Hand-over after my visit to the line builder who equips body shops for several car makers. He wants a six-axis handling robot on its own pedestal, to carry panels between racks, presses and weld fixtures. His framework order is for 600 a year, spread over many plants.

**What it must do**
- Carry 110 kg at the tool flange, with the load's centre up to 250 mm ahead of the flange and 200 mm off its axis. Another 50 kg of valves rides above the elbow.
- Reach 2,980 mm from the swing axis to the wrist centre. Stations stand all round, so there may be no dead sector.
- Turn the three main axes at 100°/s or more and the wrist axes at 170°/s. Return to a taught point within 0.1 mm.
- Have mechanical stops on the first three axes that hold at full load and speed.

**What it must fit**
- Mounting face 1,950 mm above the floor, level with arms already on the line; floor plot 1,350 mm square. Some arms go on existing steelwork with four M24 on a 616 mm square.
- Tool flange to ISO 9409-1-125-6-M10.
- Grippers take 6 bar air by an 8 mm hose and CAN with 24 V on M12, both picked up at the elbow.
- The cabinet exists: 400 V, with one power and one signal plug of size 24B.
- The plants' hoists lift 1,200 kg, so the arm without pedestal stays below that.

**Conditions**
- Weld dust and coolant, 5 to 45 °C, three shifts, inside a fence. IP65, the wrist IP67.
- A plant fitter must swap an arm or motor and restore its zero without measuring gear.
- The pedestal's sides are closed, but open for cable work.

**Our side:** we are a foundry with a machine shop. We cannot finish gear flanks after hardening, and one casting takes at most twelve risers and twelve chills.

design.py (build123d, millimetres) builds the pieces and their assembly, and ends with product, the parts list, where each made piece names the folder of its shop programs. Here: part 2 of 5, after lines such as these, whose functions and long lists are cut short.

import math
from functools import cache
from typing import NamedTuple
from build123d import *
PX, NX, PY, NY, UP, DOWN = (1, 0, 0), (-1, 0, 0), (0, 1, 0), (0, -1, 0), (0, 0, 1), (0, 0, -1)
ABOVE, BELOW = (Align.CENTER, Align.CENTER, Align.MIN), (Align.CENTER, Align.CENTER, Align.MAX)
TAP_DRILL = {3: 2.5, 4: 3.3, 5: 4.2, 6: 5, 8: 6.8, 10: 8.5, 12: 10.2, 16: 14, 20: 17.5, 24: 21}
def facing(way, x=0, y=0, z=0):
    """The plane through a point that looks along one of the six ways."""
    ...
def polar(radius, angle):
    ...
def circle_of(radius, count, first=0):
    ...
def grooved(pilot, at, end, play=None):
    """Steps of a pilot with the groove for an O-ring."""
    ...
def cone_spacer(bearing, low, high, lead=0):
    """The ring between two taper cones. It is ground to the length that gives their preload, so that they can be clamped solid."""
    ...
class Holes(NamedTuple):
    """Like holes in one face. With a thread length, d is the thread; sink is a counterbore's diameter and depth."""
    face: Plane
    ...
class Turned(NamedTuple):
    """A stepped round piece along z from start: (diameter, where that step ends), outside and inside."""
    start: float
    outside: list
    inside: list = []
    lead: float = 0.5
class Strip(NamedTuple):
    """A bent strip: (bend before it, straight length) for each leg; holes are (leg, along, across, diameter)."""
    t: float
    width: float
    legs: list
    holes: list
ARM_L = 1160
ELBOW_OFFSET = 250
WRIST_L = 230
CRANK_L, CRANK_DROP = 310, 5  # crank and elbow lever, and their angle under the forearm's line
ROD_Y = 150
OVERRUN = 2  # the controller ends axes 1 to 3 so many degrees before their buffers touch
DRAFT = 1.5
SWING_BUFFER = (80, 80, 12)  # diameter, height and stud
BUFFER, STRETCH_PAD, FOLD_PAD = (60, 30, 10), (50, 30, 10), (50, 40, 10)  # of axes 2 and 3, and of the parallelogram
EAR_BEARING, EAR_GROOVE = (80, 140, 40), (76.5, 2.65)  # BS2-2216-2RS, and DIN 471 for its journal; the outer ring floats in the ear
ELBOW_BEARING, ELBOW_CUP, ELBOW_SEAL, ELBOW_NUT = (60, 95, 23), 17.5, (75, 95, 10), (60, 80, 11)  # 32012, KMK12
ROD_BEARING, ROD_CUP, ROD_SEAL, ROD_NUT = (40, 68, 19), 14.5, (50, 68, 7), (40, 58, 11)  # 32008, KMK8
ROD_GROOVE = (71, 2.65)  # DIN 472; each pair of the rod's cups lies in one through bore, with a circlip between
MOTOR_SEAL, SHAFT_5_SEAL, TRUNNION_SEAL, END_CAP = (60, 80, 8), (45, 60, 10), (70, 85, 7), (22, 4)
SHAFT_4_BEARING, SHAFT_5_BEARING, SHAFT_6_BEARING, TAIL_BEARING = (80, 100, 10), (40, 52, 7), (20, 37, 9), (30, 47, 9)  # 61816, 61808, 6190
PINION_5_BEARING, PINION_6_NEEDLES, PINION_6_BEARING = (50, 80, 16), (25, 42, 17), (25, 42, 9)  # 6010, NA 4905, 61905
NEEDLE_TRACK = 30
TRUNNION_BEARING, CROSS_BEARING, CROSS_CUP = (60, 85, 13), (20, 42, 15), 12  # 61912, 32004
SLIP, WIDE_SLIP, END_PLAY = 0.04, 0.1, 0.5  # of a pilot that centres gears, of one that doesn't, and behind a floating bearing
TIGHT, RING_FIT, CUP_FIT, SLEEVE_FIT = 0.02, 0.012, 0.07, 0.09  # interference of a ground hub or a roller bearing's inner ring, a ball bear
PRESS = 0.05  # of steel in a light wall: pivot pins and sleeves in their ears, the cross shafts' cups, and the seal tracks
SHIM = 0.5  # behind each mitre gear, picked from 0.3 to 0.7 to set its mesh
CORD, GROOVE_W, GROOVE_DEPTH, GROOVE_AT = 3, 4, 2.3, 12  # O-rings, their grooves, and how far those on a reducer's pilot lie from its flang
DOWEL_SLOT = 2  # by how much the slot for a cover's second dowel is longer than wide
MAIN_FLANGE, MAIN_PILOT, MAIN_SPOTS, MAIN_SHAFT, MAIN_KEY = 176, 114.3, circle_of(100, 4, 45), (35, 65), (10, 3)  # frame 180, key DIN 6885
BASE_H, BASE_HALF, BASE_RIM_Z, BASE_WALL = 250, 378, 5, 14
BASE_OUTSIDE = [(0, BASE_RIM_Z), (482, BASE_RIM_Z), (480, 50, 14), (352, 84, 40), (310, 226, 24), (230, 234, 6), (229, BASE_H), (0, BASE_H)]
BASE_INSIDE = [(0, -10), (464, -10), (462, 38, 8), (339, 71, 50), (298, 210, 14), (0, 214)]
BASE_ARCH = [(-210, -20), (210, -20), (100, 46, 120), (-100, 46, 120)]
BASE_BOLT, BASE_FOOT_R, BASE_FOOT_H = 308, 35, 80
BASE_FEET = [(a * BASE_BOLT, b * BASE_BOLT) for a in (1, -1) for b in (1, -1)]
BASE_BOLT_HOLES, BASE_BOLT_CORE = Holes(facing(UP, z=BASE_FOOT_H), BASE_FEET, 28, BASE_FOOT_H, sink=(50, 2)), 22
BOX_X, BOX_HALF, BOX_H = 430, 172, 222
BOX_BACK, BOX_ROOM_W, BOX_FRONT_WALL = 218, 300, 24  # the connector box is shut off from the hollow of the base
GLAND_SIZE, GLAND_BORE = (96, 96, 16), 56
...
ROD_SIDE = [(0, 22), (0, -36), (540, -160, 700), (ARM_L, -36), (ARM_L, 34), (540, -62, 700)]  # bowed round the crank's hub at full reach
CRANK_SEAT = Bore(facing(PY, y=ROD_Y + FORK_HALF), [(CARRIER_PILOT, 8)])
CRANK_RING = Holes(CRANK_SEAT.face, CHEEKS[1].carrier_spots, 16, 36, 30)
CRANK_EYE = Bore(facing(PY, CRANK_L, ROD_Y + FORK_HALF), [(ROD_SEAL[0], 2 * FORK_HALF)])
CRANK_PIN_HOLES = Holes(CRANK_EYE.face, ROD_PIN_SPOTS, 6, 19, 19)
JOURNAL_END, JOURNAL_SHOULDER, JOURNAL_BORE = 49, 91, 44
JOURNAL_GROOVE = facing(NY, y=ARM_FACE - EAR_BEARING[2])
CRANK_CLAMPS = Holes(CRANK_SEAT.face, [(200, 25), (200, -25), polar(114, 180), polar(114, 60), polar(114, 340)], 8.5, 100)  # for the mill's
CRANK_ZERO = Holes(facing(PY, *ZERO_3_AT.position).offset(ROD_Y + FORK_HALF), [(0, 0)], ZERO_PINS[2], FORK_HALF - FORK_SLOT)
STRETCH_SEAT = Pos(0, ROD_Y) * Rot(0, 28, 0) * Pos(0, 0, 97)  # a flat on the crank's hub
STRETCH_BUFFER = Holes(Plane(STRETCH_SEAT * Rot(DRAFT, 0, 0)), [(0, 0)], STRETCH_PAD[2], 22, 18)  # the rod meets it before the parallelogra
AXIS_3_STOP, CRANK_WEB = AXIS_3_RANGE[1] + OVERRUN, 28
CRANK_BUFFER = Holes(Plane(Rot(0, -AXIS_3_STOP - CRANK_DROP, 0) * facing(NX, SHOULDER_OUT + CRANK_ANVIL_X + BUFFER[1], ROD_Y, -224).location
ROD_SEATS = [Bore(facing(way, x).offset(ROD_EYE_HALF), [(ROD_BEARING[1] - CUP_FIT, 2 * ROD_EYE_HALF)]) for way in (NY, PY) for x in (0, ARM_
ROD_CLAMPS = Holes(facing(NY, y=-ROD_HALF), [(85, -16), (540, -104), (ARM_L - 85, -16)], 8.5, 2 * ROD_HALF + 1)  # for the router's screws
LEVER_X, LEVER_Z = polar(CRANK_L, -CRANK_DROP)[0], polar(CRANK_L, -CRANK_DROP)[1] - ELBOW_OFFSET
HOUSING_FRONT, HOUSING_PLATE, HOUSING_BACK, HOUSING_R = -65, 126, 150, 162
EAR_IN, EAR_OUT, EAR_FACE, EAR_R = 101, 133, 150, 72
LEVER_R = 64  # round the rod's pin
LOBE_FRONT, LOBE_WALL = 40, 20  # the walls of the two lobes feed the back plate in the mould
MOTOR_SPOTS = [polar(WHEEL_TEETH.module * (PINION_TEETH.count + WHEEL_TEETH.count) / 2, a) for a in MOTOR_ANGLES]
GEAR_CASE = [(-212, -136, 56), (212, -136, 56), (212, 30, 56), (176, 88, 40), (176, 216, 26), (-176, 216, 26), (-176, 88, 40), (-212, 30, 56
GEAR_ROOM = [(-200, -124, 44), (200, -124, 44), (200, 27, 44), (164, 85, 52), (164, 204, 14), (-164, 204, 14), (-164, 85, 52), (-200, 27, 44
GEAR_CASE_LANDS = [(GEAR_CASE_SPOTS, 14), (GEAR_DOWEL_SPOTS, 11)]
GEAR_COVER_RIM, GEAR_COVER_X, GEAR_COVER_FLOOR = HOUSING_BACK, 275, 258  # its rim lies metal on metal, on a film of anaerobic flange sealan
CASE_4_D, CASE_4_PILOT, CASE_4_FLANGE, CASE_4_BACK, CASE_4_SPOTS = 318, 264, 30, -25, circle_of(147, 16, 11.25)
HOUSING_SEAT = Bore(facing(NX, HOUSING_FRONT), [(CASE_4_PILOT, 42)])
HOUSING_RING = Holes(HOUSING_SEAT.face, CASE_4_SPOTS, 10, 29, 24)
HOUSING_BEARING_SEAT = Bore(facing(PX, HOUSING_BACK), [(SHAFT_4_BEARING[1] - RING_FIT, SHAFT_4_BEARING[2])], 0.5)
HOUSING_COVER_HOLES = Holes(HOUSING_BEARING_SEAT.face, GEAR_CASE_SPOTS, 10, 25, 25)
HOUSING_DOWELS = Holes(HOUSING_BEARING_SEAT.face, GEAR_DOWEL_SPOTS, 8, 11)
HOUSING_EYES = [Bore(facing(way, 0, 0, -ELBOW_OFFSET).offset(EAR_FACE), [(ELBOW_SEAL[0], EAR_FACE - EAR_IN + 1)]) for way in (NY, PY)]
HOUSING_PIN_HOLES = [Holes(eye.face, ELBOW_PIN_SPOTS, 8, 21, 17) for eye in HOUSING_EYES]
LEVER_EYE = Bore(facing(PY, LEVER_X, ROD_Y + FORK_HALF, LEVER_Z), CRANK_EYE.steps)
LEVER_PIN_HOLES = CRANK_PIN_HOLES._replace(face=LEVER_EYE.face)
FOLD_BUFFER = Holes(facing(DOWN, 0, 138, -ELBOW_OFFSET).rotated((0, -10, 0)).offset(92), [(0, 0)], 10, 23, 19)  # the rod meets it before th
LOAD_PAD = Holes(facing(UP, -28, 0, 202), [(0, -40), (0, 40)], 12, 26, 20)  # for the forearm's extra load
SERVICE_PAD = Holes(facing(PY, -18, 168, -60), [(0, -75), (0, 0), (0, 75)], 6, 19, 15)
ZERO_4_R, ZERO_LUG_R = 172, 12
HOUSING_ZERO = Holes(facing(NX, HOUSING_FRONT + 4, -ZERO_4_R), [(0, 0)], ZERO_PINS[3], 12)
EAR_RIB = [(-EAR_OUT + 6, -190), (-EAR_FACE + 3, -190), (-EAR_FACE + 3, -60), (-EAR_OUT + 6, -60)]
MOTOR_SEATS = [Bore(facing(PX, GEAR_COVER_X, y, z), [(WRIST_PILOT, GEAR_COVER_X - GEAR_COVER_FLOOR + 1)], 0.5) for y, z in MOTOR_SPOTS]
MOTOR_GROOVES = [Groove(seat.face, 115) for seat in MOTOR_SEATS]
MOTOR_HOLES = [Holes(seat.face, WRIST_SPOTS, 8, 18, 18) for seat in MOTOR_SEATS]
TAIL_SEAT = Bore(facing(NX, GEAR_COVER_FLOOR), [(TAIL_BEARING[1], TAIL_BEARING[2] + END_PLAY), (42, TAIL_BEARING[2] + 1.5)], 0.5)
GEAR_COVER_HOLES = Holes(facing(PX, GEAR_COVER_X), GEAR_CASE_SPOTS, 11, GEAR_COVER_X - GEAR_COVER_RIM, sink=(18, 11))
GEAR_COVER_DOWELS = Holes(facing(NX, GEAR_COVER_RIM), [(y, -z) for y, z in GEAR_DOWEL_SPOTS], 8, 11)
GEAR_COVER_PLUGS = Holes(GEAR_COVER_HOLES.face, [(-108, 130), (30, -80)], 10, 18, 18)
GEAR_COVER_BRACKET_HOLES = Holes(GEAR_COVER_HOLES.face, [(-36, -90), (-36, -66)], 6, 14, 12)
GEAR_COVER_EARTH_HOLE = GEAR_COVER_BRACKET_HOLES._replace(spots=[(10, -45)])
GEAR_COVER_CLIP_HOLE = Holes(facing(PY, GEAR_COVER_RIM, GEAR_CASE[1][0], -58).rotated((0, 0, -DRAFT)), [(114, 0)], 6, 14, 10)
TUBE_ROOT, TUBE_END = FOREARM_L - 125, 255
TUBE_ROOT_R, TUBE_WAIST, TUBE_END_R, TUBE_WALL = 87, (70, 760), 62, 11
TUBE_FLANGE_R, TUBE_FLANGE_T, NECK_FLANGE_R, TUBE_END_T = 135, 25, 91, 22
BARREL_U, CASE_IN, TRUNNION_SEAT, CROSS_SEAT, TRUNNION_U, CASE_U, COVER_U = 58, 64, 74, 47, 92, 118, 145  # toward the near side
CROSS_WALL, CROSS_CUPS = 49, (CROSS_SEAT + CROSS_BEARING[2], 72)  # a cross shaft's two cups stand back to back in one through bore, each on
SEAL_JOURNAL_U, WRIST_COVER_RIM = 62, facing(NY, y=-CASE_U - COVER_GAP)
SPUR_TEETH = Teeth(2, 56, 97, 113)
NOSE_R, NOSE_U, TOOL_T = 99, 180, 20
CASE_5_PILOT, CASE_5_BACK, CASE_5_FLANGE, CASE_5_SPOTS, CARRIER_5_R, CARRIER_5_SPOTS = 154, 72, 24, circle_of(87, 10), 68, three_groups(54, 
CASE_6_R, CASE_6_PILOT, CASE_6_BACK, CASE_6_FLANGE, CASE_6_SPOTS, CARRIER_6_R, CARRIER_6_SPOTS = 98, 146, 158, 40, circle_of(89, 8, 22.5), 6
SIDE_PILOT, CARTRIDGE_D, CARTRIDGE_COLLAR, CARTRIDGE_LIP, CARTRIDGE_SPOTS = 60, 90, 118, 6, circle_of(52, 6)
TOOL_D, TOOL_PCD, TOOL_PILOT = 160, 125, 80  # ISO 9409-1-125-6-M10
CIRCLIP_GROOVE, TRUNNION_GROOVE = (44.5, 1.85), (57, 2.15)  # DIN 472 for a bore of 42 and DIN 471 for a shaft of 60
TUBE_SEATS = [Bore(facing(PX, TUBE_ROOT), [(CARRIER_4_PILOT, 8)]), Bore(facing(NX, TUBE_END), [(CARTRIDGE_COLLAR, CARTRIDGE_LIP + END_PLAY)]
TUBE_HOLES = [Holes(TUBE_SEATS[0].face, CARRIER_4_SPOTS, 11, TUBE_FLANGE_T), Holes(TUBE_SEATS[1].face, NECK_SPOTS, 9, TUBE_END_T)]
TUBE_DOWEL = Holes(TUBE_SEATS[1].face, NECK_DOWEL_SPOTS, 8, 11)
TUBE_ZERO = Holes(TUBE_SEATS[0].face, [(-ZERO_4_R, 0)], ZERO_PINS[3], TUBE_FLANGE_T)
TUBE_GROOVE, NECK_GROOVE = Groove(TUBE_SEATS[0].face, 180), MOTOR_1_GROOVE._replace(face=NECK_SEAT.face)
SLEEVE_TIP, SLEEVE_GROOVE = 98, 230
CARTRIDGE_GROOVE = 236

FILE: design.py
CARTRIDGE = Turned(48, [(CARTRIDGE_D - 1, 160)] + grooved(CARTRIDGE_D, CARTRIDGE_GROOVE, TUBE_END - CARTRIDGE_LIP) + [(CARTRIDGE_COLLAR - WIDE_SLIP, TUBE_END + CARTRIDGE_LIP)], [(PINION_5_BEARING[1] - RING_FIT, 80), (70, TUBE_END + CARTRIDGE_LIP)])
CARTRIDGE_HOLES = Holes(facing(UP, z=TUBE_END + CARTRIDGE_LIP), CARTRIDGE_SPOTS, 5.5, 2 * CARTRIDGE_LIP, sink=(10, 5.5))
MITRE_MODULE, MITRE_BACKLASH = 4, 0.08
MITRE_5, MITRE_6 = (19, 12), (13, 9)  # teeth and face width; z counts from the cone's apex
PINION_6_BACK = 68  # the inner pinion has a needle bearing behind its teeth, and here a ball bearing that takes their thrust
MITRE_PINION_5 = Turned(0, [(58, 48), (PINION_5_BEARING[0] + RING_FIT, 80), (47, 82.15), (PINION_5_BEARING[0] + RING_FIT, 110)], [(PINION_6_BEARING[1] - RING_FIT, PINION_6_BACK + PINION_6_BEARING[2]), (37, 82), (30, 110)])
SHOULDER_5, SHOULDER_6 = 56, 44  # what each shim lies on
PINION_6_SHOULDER = 38  # the inner spacer behind the needle bearing is ground to set this pinion's mesh
NEEDLE_GROOVE = PINION_6_SHOULDER - CIRCLIP_GROOVE[1]
MITRE_GEAR_5 = Turned(0, [(50, SHOULDER_5 - SHIM)], [(24 - TIGHT, SHOULDER_5 - SHIM)])
MITRE_PINION_6 = Turned(0, [(30, PINION_6_SHOULDER), (PINION_6_BEARING[0] + RING_FIT, 79)], [(END_CAP[0], 27), (16, 79)])
PINION_SPACERS = [Turned(PINION_6_SHOULDER + PINION_6_NEEDLES[2], [(outer, PINION_6_BACK)], [(inner, PINION_6_BACK)], 0)
                  for inner, outer in ((PINION_6_BEARING[0] + WIDE_SLIP, NEEDLE_TRACK - 0.5), (37, PINION_6_BEARING[1] - WIDE_SLIP))]
MITRE_GEAR_6 = Turned(0, [(32, SHOULDER_6 - SHIM)], [(17, SHOULDER_6 - SHIM)])
CROSS_SHAFT = Turned(23, [(17 + TIGHT, SHOULDER_6), (25, CROSS_SEAT), (CROSS_BEARING[0] + RING_FIT, 112)])
CROSS_KEY, KEY_SINK, CROSS_KEY_AT = (5, 5, 16), 3, ((33.5, 17), (101, 20))  # DIN 6885; its middle and the shaft there
BEND_KEY, BEND_KEY_SINK, BEND_KEY_AT = (8, 7, 18), 4, (45, 24)
CROSS_SHAFT_HOLES = [Holes(facing(UP, z=112), [(0, 0)], 8, 46, 16), Holes(facing(DOWN, z=CROSS_SHAFT.start), [(0, 0)], TAP_DRILL[8], 46)]  # a rod through the shaft draws the mitre gear on
SPUR = Turned(93, [(38, SPUR_TEETH.low), (116, SPUR_TEETH.high)], [(20, SPUR_TEETH.high)])
SPUR_SPACER = Turned(CROSS_CUPS[1] + CROSS_BEARING[2], [(27, SPUR.start)], [(CROSS_BEARING[0] + WIDE_SLIP, SPUR.start)], 0.3)
CROSS_SPACER = cone_spacer(CROSS_BEARING, *CROSS_CUPS)
TRUNNION_TRACK = Turned(SEAL_JOURNAL_U, [(TRUNNION_SEAL[0], TRUNNION_SEAT)], [(TRUNNION_BEARING[0] + RING_FIT - PRESS, TRUNNION_SEAT)], 0.8)  # hard and plunge-ground, for the lip seal
TOOL_FLANGE = Turned(WRIST_L - TOOL_T, [(TOOL_D, WRIST_L)], [(SIDE_PILOT, WRIST_L - 8), (TOOL_PILOT, WRIST_L)], 1)
TOOL_HOLES = Holes(facing(UP, z=WRIST_L), circle_of(TOOL_PCD / 2, 6, 30), 10, TOOL_T, TOOL_T)
TOOL_DOWEL = Holes(TOOL_HOLES.face, [(TOOL_PCD / 2, 0)], 10, 12)
TOOL_SCREW_HOLES = Holes(TOOL_HOLES.face, CARRIER_6_SPOTS, 9, TOOL_T, sink=(15, 9))

# ---------------------------------------------------------------- sheet pieces and cable clips
COLUMN_BRACKET = Strip(6, 230, [(0, 36), (55, 66), (35, 200)], [(0, 14, 20, 9), (0, 14, 120, 9), (2, 120, 27, 6), (2, 160, 205, 6), (2, 40, 130, 6)])
ELBOW_BRACKET = Strip(6, 135, [(0, 29), (90, 66)], [(0, 14, 12, 6.6), (0, 14, 36, 6.6), (1, 26, 118, 6)])
# The hood shields the couplings for the gripper, which sit in its back; the key goes in by the wide holes.
SERVICE_BOX = Strip(3, 230, [(0, 40), (90, 104), (90, 150), (90, 66)], [(0, 12, 115 + v, 6.6) for _, v in SERVICE_PAD.spots] + [(2, 28, 115 + v, 14) for _, v in SERVICE_PAD.spots] + [(3, 48, v, BULKHEAD_HOLE) for v in (84, 124)])
CLIP_SIZES = {"Trunk clip": 26, "Arm clip": 19, "Service clip": 14, "Motor clip": 16}  # bundle diameters

# ---------------------------------------------------------------- standard parts
# ISO 4762, class 12.9. All go in with a locking compound, which also seals the threads that open into a grease room.
SCREWS = {"Swing case screw": (12, 50), "Carrier screw": (16, 160), "Crank carrier screw": (16, 140), "Centre wheel screw": (8, 25), "Main motor screw": (12, 40), "Motor flange screw": (12, 70),
          "Input gear screw": (12, 90), "Swing pinion screw": (12, 25), "Roll pinion screw": (8, 70), "Bend pinion screw": (8, 45), "Turn pinion screw": (8, 20),
          "Elbow pin screw": (8, 20), "Elbow cap screw": (8, 30), "Rod pin screw": (6, 25), "Roll case screw": (10, 50), "Tube screw": (10, 45), "Neck screw": (8, 40),
          "Gear cover screw": (10, 130), "Wrist motor screw": (8, 25), "Spur gear screw": (8, 16), "Bend case screw": (8, 30), "Side plate screw": (10, 30),
          "Turn case screw": (8, 50), "Tool flange screw": (8, 25), "Wrist cover screw": (6, 30), "Bracket screw": (8, 16), "Plate screw": (6, 12), "Clip screw": (6, 8),
          "Elbow fitting screw": (6, 16), "Connector panel screw": (6, 16), "Earth screw": (6, 10), "Socket screw": (4, 8), "Board screw": (3, 6),
          "Dog cover screw": (10, 30), "Cartridge screw": (5, 20), "Gland screw": (6, 25), "Turn wheel screw": (6, 12)}
WASHERS = {"Base washer": (25, 44, 4), "Anchor washer": (21, 60, 4), "Spur gear washer": (8.4, 30, 4), "Swing pinion washer": (13.5, 44, 4), "Earth lock washer": (6.4, 11, 0.7),
           "Turn wheel washer": (6.6, 22, 2), "Small shim": (17.1, 24, SHIM), "Large shim": (25.1, 35, SHIM)}
BEARINGS = {"Outer shaft bearing": (61816, SHAFT_4_BEARING, 150), "Middle shaft bearing": (61808, SHAFT_5_BEARING, 34), "Inner shaft bearing": (61904, SHAFT_6_BEARING, 38),
            "Bend pinion bearing": (6010, PINION_5_BEARING, 260), "Turn pinion bearing": (61905, PINION_6_BEARING, 45), "Trunnion bearing": (61912, TRUNNION_BEARING, 200),
            "Tail bearing": (61906, TAIL_BEARING, 50)}
SEALED_PILOTS = {"Swing O-ring": CASE_1_PILOT, "Sleeve O-ring": SLEEVE_TIP, "Arm O-ring": CHEEKS[0].pilot, "Crank O-ring": CHEEKS[1].pilot, "Roll O-ring": CASE_4_PILOT, "Bend O-ring": CASE_5_PILOT, "Turn O-ring": CASE_6_PILOT,
                 "Cartridge O-ring": CARTRIDGE_D}
O_RINGS = {name: pilot - 2 * GROOVE_DEPTH for name, pilot in SEALED_PILOTS.items()} | {
    "Column O-ring": COLUMN_GROOVE.d, "Flange O-ring": MOTOR_1_GROOVE.d, "Wrist motor O-ring": MOTOR_GROOVES[0].d, "Tube O-ring": TUBE_GROOVE.d}
WHEEL_CIRCLIP, PINION_CIRCLIP, TRUNNION_CIRCLIP, BORE_CIRCLIP = (62, 74.6, 2.5), (47, 57.2, 2), (TRUNNION_GROOVE[0], 68.6, 2), (36.3, CIRCLIP_GROOVE[0], 1.75)  # DIN 471 and 472
EAR_CIRCLIP = (EAR_GROOVE[0], 91.3, 2.5)  # DIN 471
DOWEL, BASE_DOWEL, BASE_BOLT_L, ANCHOR_L = (8, 20), (16, 32), 130, 85


# ================================================================ sketches and features that several pieces use
def outline(corners, plane=Plane.XZ):
    """A polygon of corners (u, v) or (u, v, fillet radius)."""
    ends = []
    for before, here, after in zip(corners[-1:] + corners[:-1], corners, corners[1:] + corners[:1]):
        p = Vector(*here[:2])
        if len(here) == 2:
            ends.append([p])
            continue
        a, b = (Vector(*before[:2]) - p).normalized(), (Vector(*after[:2]) - p).normalized()
        half = math.acos(a.dot(b)) / 2
        run = here[2] / math.tan(half)
        ends.append([p + a * run, p + (a + b).normalized() * (here[2] / math.sin(half) - here[2]), p + b * run])
    return closed(ends, plane)


def belt(circles, plane=Plane.XZ):
    """The outline that a belt takes round circles (u, v, radius), listed anticlockwise."""
    leave = [math.degrees(math.atan2(b[1] - a[1], b[0] - a[0]) - math.acos((a[2] - b[2]) / math.dist(a[:2], b[:2]))) for a, b in zip(circles, circles[1:] + circles[:1])]
    return closed([[Vector(u, v) + Vector(*polar(r, come + f * ((go - come) % 360))) for f in (0, 0.5, 1)] for (u, v, r), come, go in zip(circles, leave[-1:] + leave, leave)], plane)


def closed(stretches, plane=Plane.XY):
    """A face bounded by points and three-point arcs, with straight lines between them."""
    edges = []
    for here, after in zip(stretches, stretches[1:] + stretches[:1]):
        if len(here) == 3:
            edges.append(Edge.make_three_point_arc(*here))
        if (Vector(here[-1]) - Vector(after[0])).length > 1e-6:
            edges.append(Edge.make_line(here[-1], after[0]))
    face = Face(Wire(edges))
    return plane.location * (face if face.normal_at().Z > 0 else -face)


def drafted(face, length, edge=0, draft=DRAFT):
    """A boss or pocket that grows from a face with draft, its far edge rounded."""
    with BuildPart() as boss:
        extrude(face, amount=length, taper=draft)
        if edge:
            fillet(boss.faces().sort_by(Axis((0, 0, 0), face.normal_at()))[-1].edges(), edge)
    return boss.part


def box_outline(w, h, r, plane):
    return outline([(a * w / 2, b * h / 2, r) for a, b in ((-1, -1), (1, -1), (1, 1), (-1, 1))], plane)


def spun(corners, plane=Plane.XY):
    """The solid that corners (radius, height) sweep about a plane's normal."""
    with BuildPart() as body:
        revolve(outline(corners), axis=Axis.Z)
    return plane.location * body.part


def disc(d, low, high, plane=Plane.XY, mode=Mode.ADD):
    with Locations(plane.offset(low)):
        Cylinder(d / 2, high - low, align=ABOVE, mode=mode)


def drill(*patterns):
    for holes in patterns:
        steps = [holes.sink] * bool(holes.sink[0]) + ([(holes.d, holes.thread), (TAP_DRILL[holes.d], holes.depth)] if 0 < holes.thread < holes.depth else [(holes.d, holes.depth)])
        tool = spun(bore_corners(steps, 0))
        with Locations(*holes.places()):
            add(tool, mode=Mode.SUBTRACT)


def dowel_slot(pair):
    """The second of two dowels sits in a slot that points at the first, and takes up the scatter of their distance."""
    (u, v), (x, y) = pair.spots
    with BuildSketch(pair.face) as slot:
        with Locations((x, y)):
            SlotCenterToCenter(DOWEL_SLOT, pair.d, rotation=math.degrees(math.atan2(v - y, u - x)))
    return slot.sketch.face()


def cut_dowel_seats(pair):
    drill(pair._replace(spots=pair.spots[:1]))
    extrude(dowel_slot(pair), amount=-pair.depth, mode=Mode.SUBTRACT)


def bore_corners(steps, lead):
    corners, top = [(0, 0)] + [(steps[0][0] / 2 + lead, 0)] * bool(lead), lead
    for d, depth in steps:
        corners += [(d / 2, -top), (d / 2, -depth)]
        top = depth
    return corners + [(0, -top)]


def bore(*bores):
    for b in bores:
        add(spun(bore_corners(b.steps, b.lead), b.face), mode=Mode.SUBTRACT)


def cut_grooves(*grooves):
    for groove in grooves:
        inner, outer = ((groove.d + CORD + s * GROOVE_W) / 2 for s in (-1, 1))
        add(spun([(inner, 0), (outer, 0), (outer, -GROOVE_DEPTH), (inner, -GROOVE_DEPTH)], groove.face), mode=Mode.SUBTRACT)


def contour(shape, side):
    """(radius, z) along the outside (side 1) or the bore (side -1) of a turned piece. Each corner that looks to an end has a lead-in."""
    steps = shape.outside if side > 0 else shape.inside
    sizes, points, low = [side * d for d, _ in steps], [], shape.start
    for k, (d, high) in enumerate(steps):
        first, last = (d > 0 and all(s < sizes[k] - 2 * shape.lead for s in others) for others in (sizes[:k], sizes[k + 1:]))
        points += [(d / 2 - side * shape.lead, low), (d / 2, low + shape.lead)] if first else [(d / 2, low)]
        points += [(d / 2, high - shape.lead), (d / 2 - side * shape.lead, high)] if last else [(d / 2, high)]
        low = high
    return points or [(0, shape.start), (0, shape.outside[-1][1])]


def half_section(shape):
    return outline(list(dict.fromkeys(contour(shape, 1) + contour(shape, -1)[::-1])))


def half_tooth(module, teeth, radius, backlash, angle=20):
    """Half the angle that an involute tooth spans at a radius."""
    pitch = module * teeth / 2
    here, there = math.radians(angle), math.acos(min(pitch * math.cos(math.radians(angle)) / radius, 1))
    return math.degrees((math.pi * module / 2 - backlash) / (2 * pitch) + math.tan(here) - here - math.tan(there) + there)


def toothed(module, teeth, backlash, angle=20):
    """The outline of spur or spline teeth, the first on +x; their tips run on past the blank."""
    pitch = module * teeth / 2
    root, tip = pitch - 1.25 * module, pitch + 1.1 * module
    foot = max(root, pitch * math.cos(math.radians(angle)))
    flank = [(r, half_tooth(module, teeth, r, backlash, angle)) for r in (foot, (foot + tip) / 2, tip)]
    stretches = []
    for k in range(teeth):
        at = 360 * k / teeth
        stretches += [[polar(root, at - flank[0][1])], [polar(r, at - a) for r, a in flank], [polar(r, at + a) for r, a in flank[::-1]], [polar(root, at + flank[0][1])]]
    return closed(stretches)


def cut_teeth(teeth):
    with BuildSketch(Plane.XY.offset(teeth.low)) as gaps:
        Circle(teeth.module * (teeth.count / 2 + 1.5))
        add(toothed(teeth.module, teeth.count, teeth.backlash, teeth.angle), mode=Mode.SUBTRACT)
    extrude(gaps.sketch, amount=teeth.high - teeth.low, mode=Mode.SUBTRACT)


def spline_broach(teeth):
    """The corners of the broach for a hub that takes this spline."""
    pitch = teeth.module * teeth.count / 2
    flank = [(r, half_tooth(teeth.module, teeth.count, r, -teeth.backlash, teeth.angle)) for r in (pitch + k * teeth.module for k in (-1.1, -0.7, -0.3, 0.2, 0.7, 1.2))]
    return [polar(r, 360 * k / teeth.count + side * a) for k in range(teeth.count) for side in (-1, 1) for r, a in flank[::-side]]


def cut_spline_bore(teeth):
    extrude(closed([[p] for p in spline_broach(teeth)]), amount=300, both=True, mode=Mode.SUBTRACT)


def keyway_top(shaft, key):
    """How far a hub's keyway reaches from the axis; key is its width and how far it stands out."""
    return round(shaft) / 2 + key[1] + 0.3


def cut_keyway(shaft, key, play=0):
    Box(keyway_top(shaft, key), key[0] + play, 600, align=(Align.MIN, Align.CENTER, Align.CENTER), mode=Mode.SUBTRACT)


def key_seat(sink, z, shaft):
    return facing(PX, shaft / 2 - sink, 0, z).location * Rot(0, 0, 90)


def cut_keyseat(key, seat):
    with BuildSketch(Plane(seat)) as slot:
        SlotOverall(key[2], key[0])
    extrude(slot.sketch, amount=key[1], mode=Mode.SUBTRACT)


def cone_point(distance, height):
    """(radius, z) of a point so far along a mitre gear's pitch cone, and so high above it."""
    return (distance + height) / math.sqrt(2), (distance - height) / math.sqrt(2)


def cone_length(mitre):
    return MITRE_MODULE * mitre[0] / math.sqrt(2)


def mitre_contours(mitre, hub):
    """The outside and the bore of a mitre gear's blank."""
    far = cone_length(mitre)
    near = far - mitre[1]
    rim = [cone_point(s, h * MITRE_MODULE * s / far) for s, h in ((near, -1.45), (near, 1), (far, 1), (far, -1.6))]
    return rim + [(hub.outside[0][0] / 2, rim[-1][1])] + contour(hub, 1)[2:], contour(hub._replace(start=rim[0][1]), -1)


def mitre_gap(mitre):
    """A tooth gap at the large end, as three arcs (across, height above the pitch cone): flank, round root, flank."""
    pitch, teeth = cone_length(mitre), mitre[0] * math.sqrt(2)
    foot, tip = pitch * math.cos(math.radians(20)), pitch + 1.3 * MITRE_MODULE
    flank = [polar(r, 90 - 180 / teeth + half_tooth(MITRE_MODULE, teeth, r, MITRE_BACKLASH)) for r in (tip, (foot + tip) / 2, foot)]
    flank = [(t, r - pitch) for t, r in flank]
    other = [(-t, h) for t, h in flank[::-1]]
    return [flank, [flank[-1], (0, -1.25 * MITRE_MODULE), other[0]], other]


def mitre_gear(mitre, hub):
    far = cone_length(mitre)
    outside, inside = mitre_contours(mitre, hub)
    with BuildPart() as gap:
        loft([closed([[(t * f, h * f) for t, h in arc] for arc in mitre_gap(mitre)], Plane((0, 0, 0), x_dir=NY, z_dir=(1, 0, 1)).offset(far * f)) for f in (0.7, 1.05)], ruled=True)
    with BuildPart() as gear:
        revolve(outline(outside + inside[::-1]), axis=Axis.Z)
        with PolarLocations(0, mitre[0], 180 / mitre[0]):
            add(gap.part, mode=Mode.SUBTRACT)
    return gear.part


def strip_legs(strip):
    """Where each leg of a bent strip begins, on its underside. It bends upward with an inner radius of one thickness."""
    at, legs = Location(), []
    for bend, length in strip.legs:
        at = at * Pos(0, 0, 2 * strip.t) * Rot(0, -bend, 0) * Pos(0, 0, -2 * strip.t)
        legs.append(at)
        at = at * Pos(length, 0, 0)
    return legs


def strip_hole(strip, k):
    """The place of a strip's hole, on its upper side."""
    leg, along, across, _ = strip.holes[k]
    return strip_legs(strip)[leg] * Pos(along, across, strip.t)


def bent(strip):
    with BuildPart() as sheet:
        for at, (bend, length) in zip(strip_legs(strip), strip.legs):
            edge = at * outline([(0, 0), (strip.width, 0), (strip.width, strip.t), (0, strip.t)], Plane.YZ)
            extrude(edge, amount=length)
            if bend:
                revolve(edge, axis=Axis((at * Pos(0, 0, 2 * strip.t)).position, PY), revolution_arc=bend)
        for k, hole in enumerate(strip.holes):
            with Locations(strip_hole(strip, k)):
                Cylinder(hole[3] / 2, strip.t, align=BELOW, mode=Mode.SUBTRACT)
    return sheet.part


# ================================================================ base
@cache
def base_feet():
    with BuildPart() as feet:
        with BuildSketch():
            with PolarLocations(math.hypot(BASE_BOLT, BASE_BOLT), 4, 45):
                SlotOverall(130, 2 * BASE_FOOT_R, rotation=90)
        extrude(amount=44)
        with Locations(*[(x, y, 30) for x, y in BASE_FEET]):
            Cone(BASE_FOOT_R - 2, BASE_FOOT_R - 6, BASE_FOOT_H - 30, align=ABOVE)
    return feet.part


def dog_outline(width, plane, swing=0):
    """The stop dog's outline, or what it sweeps: a slot that bends round axis 1, with its middle at the plane's origin."""
    with BuildSketch(plane) as slot:
        with BuildLine():
            middle = CenterArc((-STOP_R, 0), STOP_R, -DOG_ARC - swing, 2 * (DOG_ARC + swing))
        SlotArc(middle, width)
    return slot.sketch.face()

@cache
def base_outside():
    with BuildPart() as base:
        revolve(outline(BASE_OUTSIDE), axis=Axis.Z)
        add(drafted(box_outline(2 * BASE_HALF, 2 * BASE_HALF, 20, Plane.XY), 300, draft=2), mode=Mode.INTERSECT)
        add(drafted(box_outline(300, 2 * BOX_HALF, 30, facing(UP, BOX_X - 110, 0, BASE_RIM_Z)), BOX_H - BASE_RIM_Z, 9, 2))  # connector box
        add(drafted(box_outline(70, INDEX_W + 14, 8, facing(UP, INDEX_X + 25, 0, INDEX_Z - 17)), 38, 3))  # pad of the index plate
        add(drafted(dog_outline(DOG_PAD[0], DOG_TRACK.offset(-DOG_PAD[1]), DOG_SWING), DOG_PAD[1]))
        with Locations((BOX_X + 50, 0, 150)):
            Box(100, 400, 300, mode=Mode.SUBTRACT)
        with Locations((INDEX_X - 20, 0, INDEX_Z)):
            Box(40, 260, 46, mode=Mode.SUBTRACT)
        add(base_feet())
    return base.part


@cache
def base_room():
    with BuildPart() as room:
        revolve(outline(BASE_INSIDE), axis=Axis.Z)
        Box(2 * (BASE_HALF - BASE_WALL), 2 * (BASE_HALF - BASE_WALL), 600, mode=Mode.INTERSECT)
        for way in (NX, NY, PY):  # an arch between each two feet, but for the back
            extrude(outline(BASE_ARCH, Plane((0, 0, 0), x_dir=(-way[1], way[0], 0), z_dir=way)), amount=BASE_HALF + 10)
        back = facing(PX, BOX_BACK, 0, (BOX_H + BASE_RIM_Z) / 2)
        extrude(box_outline(BOX_ROOM_W + 2 * BASE_WALL, BOX_H - BASE_RIM_Z, 6, back), amount=BOX_X - BOX_BACK, mode=Mode.SUBTRACT)
        extrude(box_outline(BOX_ROOM_W, BOX_H - BASE_RIM_Z - 2 * BASE_WALL, 20, back.offset(BASE_WALL)), amount=BOX_X - BOX_FRONT_WALL - BOX_BACK - BASE_WALL)
        disc(GLAND_BORE, -BASE_WALL - 1, 1, GLAND_HOLES.face)
        extrude(box_outline(WINDOW_W, WINDOW_H, 12, facing(PX, BOX_X - 50, 0, PANEL_Z)), amount=60)
        for angle in (45, 135, 225, 315):  # a rib from each foot to the reducer's seat
            extrude(outline([(430, 12), (430, 56), (346, 80), (304, 218), (205, 218), (205, 190), (330, 12)], Plane.XZ.rotated((0, 0, angle))), amount=7, both=True, mode=Mode.SUBTRACT)
        add(spun([(0, 0), (12, 0), (14, -16), (0, -16)], BASE_EARTH_HOLE.face), mode=Mode.SUBTRACT)
        for place in BASE_EYES.places(-BASE_EYES.depth):
            add(spun([(0, 0), (EYE_SEAT / 2, 0, 3), (EYE_SEAT / 2 + 4, 16), (0, 16)], Plane(place)), mode=Mode.SUBTRACT)
        add(base_feet(), mode=Mode.SUBTRACT)
        with Locations(*[(x, y, -10) for x, y in BASE_FEET]):
            Cylinder(BASE_BOLT_CORE / 2, BASE_FOOT_H + 20, align=ABOVE)
    return room.part


def make_base():
    with BuildPart() as base:
        add(base_outside())
        add(base_room(), mode=Mode.SUBTRACT)
        bore(BASE_SEAT)
        extrude(dog_outline(DOG_FOOT[0], DOG_TRACK, DOG_SWING), amount=-DOG_FOOT[1], mode=Mode.SUBTRACT)
        drill(BASE_RING, BASE_BOLT_HOLES, BASE_DOWELS, BASE_CLAMPS, BASE_PANEL_HOLES, BASE_INDEX_HOLES, GLAND_HOLES, BASE_EARTH_HOLE, DOG_COVER_HOLES, LIMIT_HOLES, BASE_EYES, BASE_ZERO)
    return base.part


def dog_horn(plane):
    """The outline of the horn's root: a wedge whose flanks lie flat on the buffers."""
    toe, slant = math.radians(STOP_TOE), math.radians(DOG_SWING - OVERRUN - STOP_TOE)
    reach = STOP_LUG[2] / 2 * math.cos(toe) - STOP_R * math.sin(toe) + SWING_BUFFER[1] - polar(STOP_Z - SWING_BUFFER[0] / 2 - BASE_H - DOG_NECK[1], DRAFT)[1]
    flank = [(u, (STOP_R + u) * math.tan(slant) - reach / math.cos(slant), HORN_CORNER) for u in (DOG_HORN[0] / 2, -DOG_HORN[0] / 2)]
    return outline(flank + [(u, -v, r) for u, v, r in flank[::-1]], plane)


def make_stop_dog():
    """A shoe with a neck that runs in the cover's slot, and a horn as wide as the buffers, which is relieved over the cover's screws."""
    ledge = DOG_FOOT[1] - DOG_PLAY
    root = facing(UP, z=ledge + DOG_NECK[1])
    with BuildPart() as dog:
        extrude(dog_outline(DOG_FOOT[0] - DOG_PLAY, Plane.XY), amount=ledge)
        extrude(dog_outline(DOG_NECK[0], facing(UP, z=ledge)), amount=DOG_NECK[1])
        add(drafted(dog_horn(root), DOG_HORN[1]))
        extrude(dog_outline(DOG_COVER[0], root) - dog_outline(DOG_FOOT[0], root), amount=HORN_RELIEF, mode=Mode.SUBTRACT)
    return dog.part


def dog_cover_holes():
    return Holes(facing(UP, z=DOG_COVER[1]), [(u - STOP_R, v) for u, v in DOG_COVER_HOLES.spots if v > 0], DOG_COVER_HOLES.d + 0.5, DOG_COVER[1])


def make_dog_cover():
    """One of two like halves, which meet at the middle of the track."""
    with BuildPart() as cover:
        with BuildSketch():
            add(dog_outline(DOG_COVER[0], Plane.XY, DOG_SWING))
            add(dog_outline(DOG_NECK[0] + 2, Plane.XY, DOG_SWING), mode=Mode.SUBTRACT)
        extrude(amount=DOG_COVER[1])
        split(bisect_by=facing(PY, y=DOG_PLAY))
        drill(dog_cover_holes())
    return cover.part


# ================================================================ column
def far_wall(inset=0):
    """The belly's far side leans out toward the cheek that carries the crank."""
    return Plane((0, BELLY_FAR - inset, COLUMN_Z), x_dir=PX, z_dir=(0, *polar(1, -BELLY_LEAN)))


@cache
def column_pads():
    with BuildPart() as pads:
        extrude(box_outline(MAIN_FLANGE + 8, MAIN_FLANGE + 8, 24, MOTOR_1_SEAT.face), amount=COLUMN_Z + 5 - PAD_Z)
        disc(SLEEVE_D + 22, -20, 0, SLEEVE_SEAT.face)
        add(spun([(0, 0), (12, 0), (15, -22), (0, -22)], COLUMN_CLIP_HOLE.face))
    return pads.part


@cache
def column_anvils():
    with BuildPart() as anvils:
        extrude(ANVILS[0] * outline(BACK_ANVIL, facing(NY, y=-31)), amount=-80)
        extrude(ANVILS[1] * outline(FRONT_ANVIL, facing(NY, y=36)), amount=88)
        extrude(ANVILS[1] * outline(ANVIL_RIB, facing(NY, y=-38)), amount=14)
    return anvils.part


def stop_lug():
    """It hangs under the belly, and carries the buffers of axis 1."""
    half, top = STOP_LUG[0] / 2, STOP_LUG[1] - STOP_LUG[0] / 2
    with BuildPart() as lug:
        extrude(outline([(-half, -half, half - 2), (half, -half, half - 2), (half, top), (-half, top)], facing(NY, -STOP_R, 0, STOP_Z)), amount=STOP_LUG[2], both=True)
        for holes in COLUMN_BUFFERS:
            split(bisect_by=holes.face, keep=Keep.BOTTOM)
    return lug.part


@cache
def column_outside():
    belly, leg = outline(COLUMN_BELLY), outline(COLUMN_LEG)
    with BuildPart() as far_leg:
        extrude(-leg, amount=COLUMN_FAR, taper=1.1)
        for way in ((-12, 15, -4), (0, 4, -5)):  # its toe is bevelled into the belly and the foot
            split(bisect_by=Plane((COLUMN_LEG[0][0], FAR_TOE, COLUMN_LEG[0][1]), z_dir=way), keep=Keep.BOTTOM)
    with BuildPart() as column:
        extrude(belly, amount=-COLUMN_NEAR, taper=1.1)
        extrude(-belly, amount=400, taper=1.1)
        split(bisect_by=far_wall(), keep=Keep.BOTTOM)
        walls = column.faces().sort_by(Axis.Y)
        fillet([e for wall in (walls[0], walls[-1]) for e in wall.edges() if e.center().Z < 745 and (e.center().X < -250 or e.center().Z < 400)], 36)
        split(bisect_by=facing(PY, y=COLUMN_FAR + 22), keep=Keep.BOTTOM)
        add(drafted(leg, -COLUMN_NEAR - 3, draft=1.1))
        add(far_leg.part)
        for cheek, seat, eye in zip(CHEEKS, CHEEK_SEATS, COLUMN_EYES):
            reach = abs(seat.face.origin.Y)
            add(spun([(0, -reach), (cheek.radius + 6, -reach), (cheek.radius, 0), (0, 0)], seat.face))
            add(spun([(0, 0), (EYE_SEAT / 2, 0), (EYE_SEAT / 2 + 5, -33), (0, -33)], eye.face))
            side = cheek.plane.z_dir.Y
            for shape, top, floor in [(COLUMN_RECESS, RECESS_FLOOR + 40, RECESS_FLOOR)] + [(pocket, RECESS_FLOOR + 4, POCKET_FLOOR) for pocket in COLUMN_POCKETS]:
                mouth = outline(shape, facing(NY, y=FORK_Y + side * (LEG_U + top)))
                add(drafted(mouth if side > 0 else -mouth, top - floor, 3), mode=Mode.SUBTRACT)
        revolve(outline(COLUMN_FOOT), axis=Axis.Z)
        add(column_pads())
        add(stop_lug())
        extrude(box_outline(48, 30, 6, LEG_CLIP_HOLE.face.shift_origin((LEG_CLIP_HOLE.face.location * Pos(-10, 0)).position)), amount=-8)
        add(column_anvils())
    return column.part


@cache
def column_room():
    near, far = FORK_Y - CHEEKS[0].inner, FORK_Y + CHEEKS[1].inner
    with BuildPart() as room:
        extrude(outline(COLUMN_HOLLOW, facing(NY, y=COLUMN_NEAR + COLUMN_WALL + 4)), amount=-600)
        split(bisect_by=far_wall(COLUMN_WALL + 4), keep=Keep.BOTTOM)
        extrude(outline(COLUMN_ROOM, facing(NY, y=FORK_Y)), amount=LEG_U, both=True)
        extrude(outline(BELLY_CORNER, facing(PX, -500)), amount=296, mode=Mode.SUBTRACT)
        add(drafted(box_outline(150, 200, 30, facing(UP, -STOP_R - 27, 0, 380)), 22, draft=30), mode=Mode.SUBTRACT)  # the floor is thicker over the stop lug
        extrude(outline([(-660, 742), (-430, 742), (-430, 1080), (-660, 1080)], facing(NY, y=FORK_Y)), amount=LEG_U)  # the near cheek's step runs on round its front
        for cheek in CHEEKS:
            add(spun([(0, cheek.inner), (cheek.case_d / 2, cheek.inner, 6), (cheek.case_d / 2 + 4, LEG_U + 2), (0, LEG_U + 2)], cheek.plane), mode=Mode.SUBTRACT)
        extrude(outline([(near, LIP_Z, 40), (far, LIP_Z, 40), (far, 1080), (near, 1080)], facing(PX, -660)), amount=240)  # the fork's mouth
        for cheek in CHEEKS:
            disc(cheek.pilot + 6, 100, cheek.seat - 36, cheek.plane)
        add([column_pads(), column_anvils()], mode=Mode.SUBTRACT)
        add(spun([(0, -20), (29, -20), (27, 42, 10), (0, 42)], ANVIL_POCKET))
        disc(CABLE_WINDOW.steps[0][0] - 8, -POCKET_FLOOR - 5, 5, CABLE_WINDOW.face)
        disc(GEAR_ROOM_D - 6, COLUMN_Z - 10, GEAR_ROOM_Z)
        disc(MAIN_PILOT - 6, -60, 10, MOTOR_1_SEAT.face)
        disc(90, COLUMN_Z + 12 - PAD_Z, 0, MOTOR_1_SEAT.face)
    return room.part


def make_column():
    with BuildPart() as column:
        add(column_outside())
        add(column_room(), mode=Mode.SUBTRACT)
        bore(*CHEEK_SEATS, COLUMN_SEAT, MOTOR_1_SEAT, SLEEVE_SEAT, CABLE_WINDOW)
        cut_grooves(COLUMN_GROOVE, MOTOR_1_GROOVE)
        drill(*CHEEK_RINGS, COLUMN_RING, MOTOR_1_HOLES, COLUMN_DRAINS, *COLUMN_CLAMPS, *COLUMN_EYES, COLUMN_BRACKET_HOLES, COLUMN_CLIP_HOLE, LEG_CLIP_HOLE, COLUMN_EARTH_HOLE, COLUMN_PLUGS, *COLUMN_BUFFERS, *COLUMN_ZEROS)
    return column.part


# ================================================================ lower arm
def arm_section(x, back, front, wall=0):
    """A box section, drafted from its middle."""
    y, low, high, r = ARM_HALF - wall, back + wall, front - wall, ARM_CORNER - wall
    return outline([(0, low), (y, low + 3, ARM_ROD_CORNER - wall), (y, high - 3, r), (0, high), (-y, high - 3, r), (-y, low + 3, r)], Plane.YZ.offset(x))


@cache
def arm_outside():
    with BuildPart() as arm:
        loft([arm_section(*row) for row in ARM_ROWS])
        add(spun([(0, 10), (ARM_HUB_R + 3, 10), (ARM_HUB_R, -ARM_HUB_Y), (0, -ARM_HUB_Y)], facing(NY)))
        add(spun([(0, 10), (ARM_EAR_R + 3, 10), (ARM_EAR_R, ARM_FACE), (0, ARM_FACE)], facing(PY)))
        add(spun([(0, -ARM_FACE), (ARM_HEAD_R - 2, -ARM_FACE), (ARM_HEAD_R, 0), (ARM_HEAD_R - 2, ARM_FACE), (0, ARM_FACE)], facing(PY, ARM_L)))
        add(drafted(box_outline(BUFFER[0] + 6, ARM_LUG_W, 4, ARM_LUG), ARM_LUG_L))
        add(spun([(0, 0), (13, 0), (16, ARM_HUB_Y + 30), (0, ARM_HUB_Y + 30)], ARM_ZERO.face))
        for x, z in EAR_LUGS:
            add(spun([(0, 10), (16, 10), (14, ARM_HALF, 4), (0, ARM_HALF)], facing(PY, x, 0, z)))
    return arm.part


@cache
def arm_room():
    with BuildPart() as room:
        loft([arm_section(*row, ARM_WALL) for row in ARM_ROWS])
        disc(2 * ARM_HUB_R + 10, -100, 100, Plane.XZ, Mode.SUBTRACT)
        disc(2 * ARM_HEAD_R - 6, -100, 100, facing(PY, ARM_L), Mode.SUBTRACT)
        extrude(outline([(-170, -170), (70, -170), (70, -76), (160, -76), (160, 90), (70, 90), (70, 170), (-170, 170)]), amount=ARM_GAP, both=True)  # the cables' way in
        for x in ARM_WINDOWS:
            extrude(box_outline(*ARM_WINDOW, 26, facing(DOWN, x, 0, -40)), amount=100)
        for holes in (ARM_CLIP_HOLE, ARM_EARTH_HOLE):
            add(spun([(0, 0), (13, 0), (18, -90), (0, -90)], holes.face), mode=Mode.SUBTRACT)
        add(drafted(-box_outline(150, 150, 40, ARM_LUG), 22, draft=45), mode=Mode.SUBTRACT)  # the wall is thicker under the stop lug
        disc(CARRIER_PILOT - 6, 0, 120, facing(NY))
        disc(EAR_BEARING[1] - 14, 0, 105, facing(PY))
        disc(ELBOW_BEARING[1] - 13, -105, 105, facing(PY, ARM_L))
    return room.part


def make_lower_arm():
    with BuildPart() as arm:
        add(arm_outside())
        add(arm_room(), mode=Mode.SUBTRACT)
        bore(ARM_HUB_SEAT, ARM_EAR_SEAT, *ARM_HEAD_SEATS)
        drill(ARM_RING, ARM_CLIP_HOLE, ARM_EARTH_HOLE, ARM_ZERO, *ARM_BUFFERS, *ARM_CLAMPS)
    return arm.part


# ================================================================ crank and link rod
@cache
def crank_outside():
    near, far = ROD_Y - FORK_HALF, ROD_Y + FORK_HALF
    journal = (EAR_BEARING[0] + TIGHT) / 2
    with BuildPart() as crank:
        add(spun([(0, near + 2), (CRANK_NECK_R + 3.5, near + 2, 5), (CRANK_NECK_R + 6, far - 3), (0, far - 3)], facing(PY)))
        add(drafted(belt([(0, 21, CRANK_NECK_R - 18), (CRANK_L, 0, FORK_R)], facing(NY, y=far - 3)), 2 * FORK_HALF - 5, 5))  # its straight flank clears the column's lip
        add(spun([(0, JOURNAL_END), (journal - 1, JOURNAL_END), (journal, JOURNAL_END + 1), (journal, ARM_FACE), (JOURNAL_SHOULDER / 2, ARM_FACE), (JOURNAL_SHOULDER / 2 + 2, near + 10),
                  (CRANK_NECK_R, far - 56), (CRANK_DISC_R - 1, far - 44, 8), (CRANK_DISC_R, far), (0, far)], facing(PY)))
        disc(2 * FORK_R - 8, -6, 0, CRANK_EYE.face)
        add(drafted(box_outline(STRETCH_PAD[0] + 8, 70, 6, Plane(STRETCH_SEAT * facing(NY, 0, FORK_SLOT, -30).location)), 2 * FORK_SLOT - 4))
        extrude(box_outline(200, 2 * FORK_SLOT, 1, STRETCH_BUFFER.face), amount=40, dir=STRETCH_SEAT.z_axis.direction, mode=Mode.SUBTRACT)
    return crank.part


@cache
def crank_room():
    with BuildPart() as room:
        extrude(box_outline(300, 2 * FORK_SLOT, 14, facing(UP, CRANK_DISC_R + 154, ROD_Y)), amount=120, both=True)
        extrude(box_outline(2 * FORK_HALF, BUFFER[0] + 4, 1, CRANK_BUFFER.face), amount=-CRANK_WEB, mode=Mode.SUBTRACT)
        add(spun([(0, 40), (JOURNAL_BORE / 2, 40), (JOURNAL_BORE / 2, 122, 10), (CARRIER_PILOT / 2 - 3, 128, 10), (CARRIER_PILOT / 2 - 3, 210), (0, 210)], facing(PY)))
    return room.part


def make_crank():
    with BuildPart() as crank:
        add(crank_outside())
        add(crank_room(), mode=Mode.SUBTRACT)
        bore(CRANK_SEAT, CRANK_EYE)
        add(JOURNAL_GROOVE.location * ring(EAR_GROOVE[0], JOURNAL_SHOULDER, EAR_GROOVE[1]), mode=Mode.SUBTRACT)
        drill(CRANK_RING, CRANK_PIN_HOLES, CRANK_CLAMPS, CRANK_ZERO, STRETCH_BUFFER, CRANK_BUFFER)
    return crank.part


@cache
def rod_outside():
    with BuildPart() as rod:
        with BuildSketch(Plane.XZ) as side:
            with Locations((0, 0), (ARM_L, 0)):
                Circle(ROD_EYE_R - 0.5)
            add(outline(ROD_SIDE, Plane.XY))
            fillet([v for v in side.vertices() if 0 < min(v.X, ARM_L - v.X) < ROD_EYE_R - 1], ROD_BLEND)
        extrude(amount=ROD_HALF, both=True, taper=2)
        flanks = rod.faces().sort_by(Axis.Y)
        fillet(flanks[0].edges() + flanks[-1].edges(), 9)
        for x in (0, ARM_L):
            add(spun([(0, -ROD_EYE_HALF), (ROD_EYE_R - 1, -ROD_EYE_HALF), (ROD_EYE_R, 0), (ROD_EYE_R - 1, ROD_EYE_HALF), (0, ROD_EYE_HALF)], facing(PY, x)))
    return rod.part


@cache
def rod_room():
    with BuildPart() as room:
        for x in (0, ARM_L):
            disc(ROD_BEARING[1] - 10, -40, 40, facing(PY, x))
    return room.part


def make_link_rod():
    with BuildPart() as rod:
        add(rod_outside())
        add(rod_room(), mode=Mode.SUBTRACT)
        bore(*ROD_SEATS)
        for x in (0, ARM_L):
            disc(ROD_GROOVE[0], -ROD_GROOVE[1] / 2, ROD_GROOVE[1] / 2, facing(PY, x), Mode.SUBTRACT)
        drill(ROD_CLAMPS)
    return rod.part


# ================================================================ elbow housing and gear cover
@cache
def housing_outside():
    into = HOUSING_PLATE + 2
    ear = [(0, -ELBOW_OFFSET, EAR_R - 4), (112, -110, 20), (112, -40, 20), (-40, -40, 20)]
    with BuildPart() as housing:
        add(drafted(-outline(GEAR_CASE, HOUSING_BEARING_SEAT.face), HOUSING_BACK - HOUSING_PLATE, 6))
        add(spun([(0, HOUSING_FRONT), (HOUSING_R, HOUSING_FRONT), (HOUSING_R + 1, -20, 20), (118, 50, 60), (110, into), (0, into)], facing(PX)))
        for y, z in MOTOR_SPOTS[:2]:  # the lobes ahead of the two lower pinions
            add(spun([(0, LOBE_FRONT), (66, LOBE_FRONT, 22), (74, into), (0, into)], facing(PX, 0, y, z)))
        add(drafted(box_outline(62, 130, 12, LOAD_PAD.face.offset(-72)), 72, 4))
        for angle in (-39, 39):  # gussets to the upper corners
            extrude(outline([(into, 80), (into, 222), (-12, 146), (-12, 80)], Plane.XZ.rotated((angle, 0, 0))), amount=8, both=True)
        add(drafted(belt(ear, facing(NY, y=-EAR_IN)), EAR_OUT - EAR_IN, 8))
        add(drafted(-belt(ear, facing(NY, y=EAR_IN)), EAR_OUT - EAR_IN, 8))
        for eye in HOUSING_EYES:
            add(spun([(0, EAR_IN - EAR_FACE), (EAR_R + 2, EAR_IN - EAR_FACE), (EAR_R - 2, 0), (0, 0)], eye.face))
        add(drafted(-belt([(112, -284, 30), (LEVER_X, LEVER_Z, LEVER_R), (100, -146, 24)], facing(NY, y=ROD_Y - FORK_HALF)), 2 * FORK_HALF - 2, 5))  # the rod's lever
        add(drafted(-belt([(0, -ELBOW_OFFSET, EAR_R - 7), (104, -282, 26), (96, -130, 20), (0, -130, 20)], facing(NY, y=EAR_IN + 2)), EAR_FACE - EAR_IN - 6, 6))  # leads the rod's force into the far ear
        disc(2 * FORK_R - 12, -8, 0, LEVER_EYE.face)
        extrude(outline(EAR_RIB, facing(PX, -22)), amount=8, both=True)
        extrude(belt([(0, 0, ZERO_LUG_R), (24, 0, ZERO_LUG_R + 6)], HOUSING_ZERO.face), amount=-26)
        disc(50, -16, 0, FOLD_BUFFER.face)
        extrude(box_outline(56, 44, 8, Plane(FOLD_BUFFER.face.location * Pos(0, 13, -2))), amount=-36)
        for place in SERVICE_PAD.places():
            add(spun([(0, 0), (11, 0), (15, -45), (0, -45)], Plane(place)))
    return housing.part

@cache
def housing_room():
    with BuildPart() as room:
        add(spun([(0, HOUSING_FRONT - 10), (CASE_4_PILOT / 2 - 3, HOUSING_FRONT - 10), (CASE_4_PILOT / 2 - 3, 0, 10), (100, 46, 60), (94, HOUSING_PLATE, 12), (45, HOUSING_PLATE), (45, HOUSING_BACK + 10), (0, HOUSING_BACK + 10)], facing(PX)))
        for y, z in MOTOR_SPOTS[:2]:
            add(spun([(0, LOBE_FRONT + LOBE_WALL), (48, LOBE_FRONT + LOBE_WALL, 12), (56, HOUSING_BACK + 10), (0, HOUSING_BACK + 10)], facing(PX, 0, y, z)))
        extrude(outline([(112, -360), (400, -360), (400, -140), (160, -140), (160, -156), (112, -156, 24)], facing(NY, y=ROD_Y)), amount=FORK_SLOT, both=True)
    return room.part


def make_elbow_housing():
    with BuildPart() as housing:
        add(housing_outside())
        add(housing_room(), mode=Mode.SUBTRACT)
        bore(HOUSING_SEAT, HOUSING_BEARING_SEAT, *HOUSING_EYES, LEVER_EYE)
        drill(HOUSING_RING, HOUSING_COVER_HOLES, HOUSING_DOWELS, *HOUSING_PIN_HOLES, LEVER_PIN_HOLES, LOAD_PAD, SERVICE_PAD, FOLD_BUFFER, HOUSING_ZERO)
    return housing.part


@cache
def gear_cover_outside():
    return drafted(outline(GEAR_CASE, facing(PX, GEAR_COVER_RIM)), GEAR_COVER_X - GEAR_COVER_RIM)


@cache
def gear_cover_room():
    with BuildPart() as room:
        add(drafted(outline(GEAR_ROOM, facing(PX, HOUSING_BACK - 10)), GEAR_COVER_FLOOR - HOUSING_BACK + 10, 5))
        with BuildSketch(facing(PX, HOUSING_BACK - 10)):
            for spots, land in GEAR_CASE_LANDS:
                with Locations(*spots):
                    Circle(land)
        extrude(amount=GEAR_COVER_X - HOUSING_BACK, mode=Mode.SUBTRACT)
    return room.part.solids().sort_by(SortBy.VOLUME)[-1]


def make_gear_cover():
    with BuildPart() as cover:
        add(gear_cover_outside())
        add(gear_cover_room(), mode=Mode.SUBTRACT)
        bore(*MOTOR_SEATS, TAIL_SEAT)
        cut_grooves(*MOTOR_GROOVES)
        drill(*MOTOR_HOLES, GEAR_COVER_HOLES, GEAR_COVER_PLUGS, GEAR_COVER_BRACKET_HOLES, GEAR_COVER_EARTH_HOLE, GEAR_COVER_CLIP_HOLE)
        cut_dowel_seats(GEAR_COVER_DOWELS)
    return cover.part


# ================================================================ forearm tube and wrist castings
@cache
def tube_outside():
    root, end = TUBE_ROOT - TUBE_FLANGE_T, TUBE_END + TUBE_END_T
    with BuildPart() as tube:
        add(spun([(0, TUBE_END), (NECK_FLANGE_R, TUBE_END), (NECK_FLANGE_R, end), (TUBE_END_R, end, 6), (*TUBE_WAIST, 4000), (TUBE_ROOT_R, root, 8),
                  (TUBE_FLANGE_R, root), (TUBE_FLANGE_R, TUBE_ROOT), (0, TUBE_ROOT)], facing(PX)))
        extrude(belt([(-ZERO_4_R, 0, ZERO_LUG_R), (10 - TUBE_FLANGE_R, 0, ZERO_LUG_R + 6)], TUBE_ZERO.face), amount=-TUBE_FLANGE_T)
    return tube.part


@cache
def tube_room():
    return spun([(0, TUBE_END - 10), (TUBE_END_R - TUBE_WALL - 1, TUBE_END - 10), (TUBE_WAIST[0] - TUBE_WALL, TUBE_WAIST[1]), (TUBE_ROOT_R - TUBE_WALL, TUBE_ROOT + 10), (0, TUBE_ROOT + 10)], facing(PX))


def make_forearm_tube():
    with BuildPart() as tube:
        add(tube_outside())
        add(tube_room(), mode=Mode.SUBTRACT)
        bore(*TUBE_SEATS)
        cut_grooves(TUBE_GROOVE)
        drill(*TUBE_HOLES, TUBE_DOWEL, TUBE_ZERO)
    return tube.part
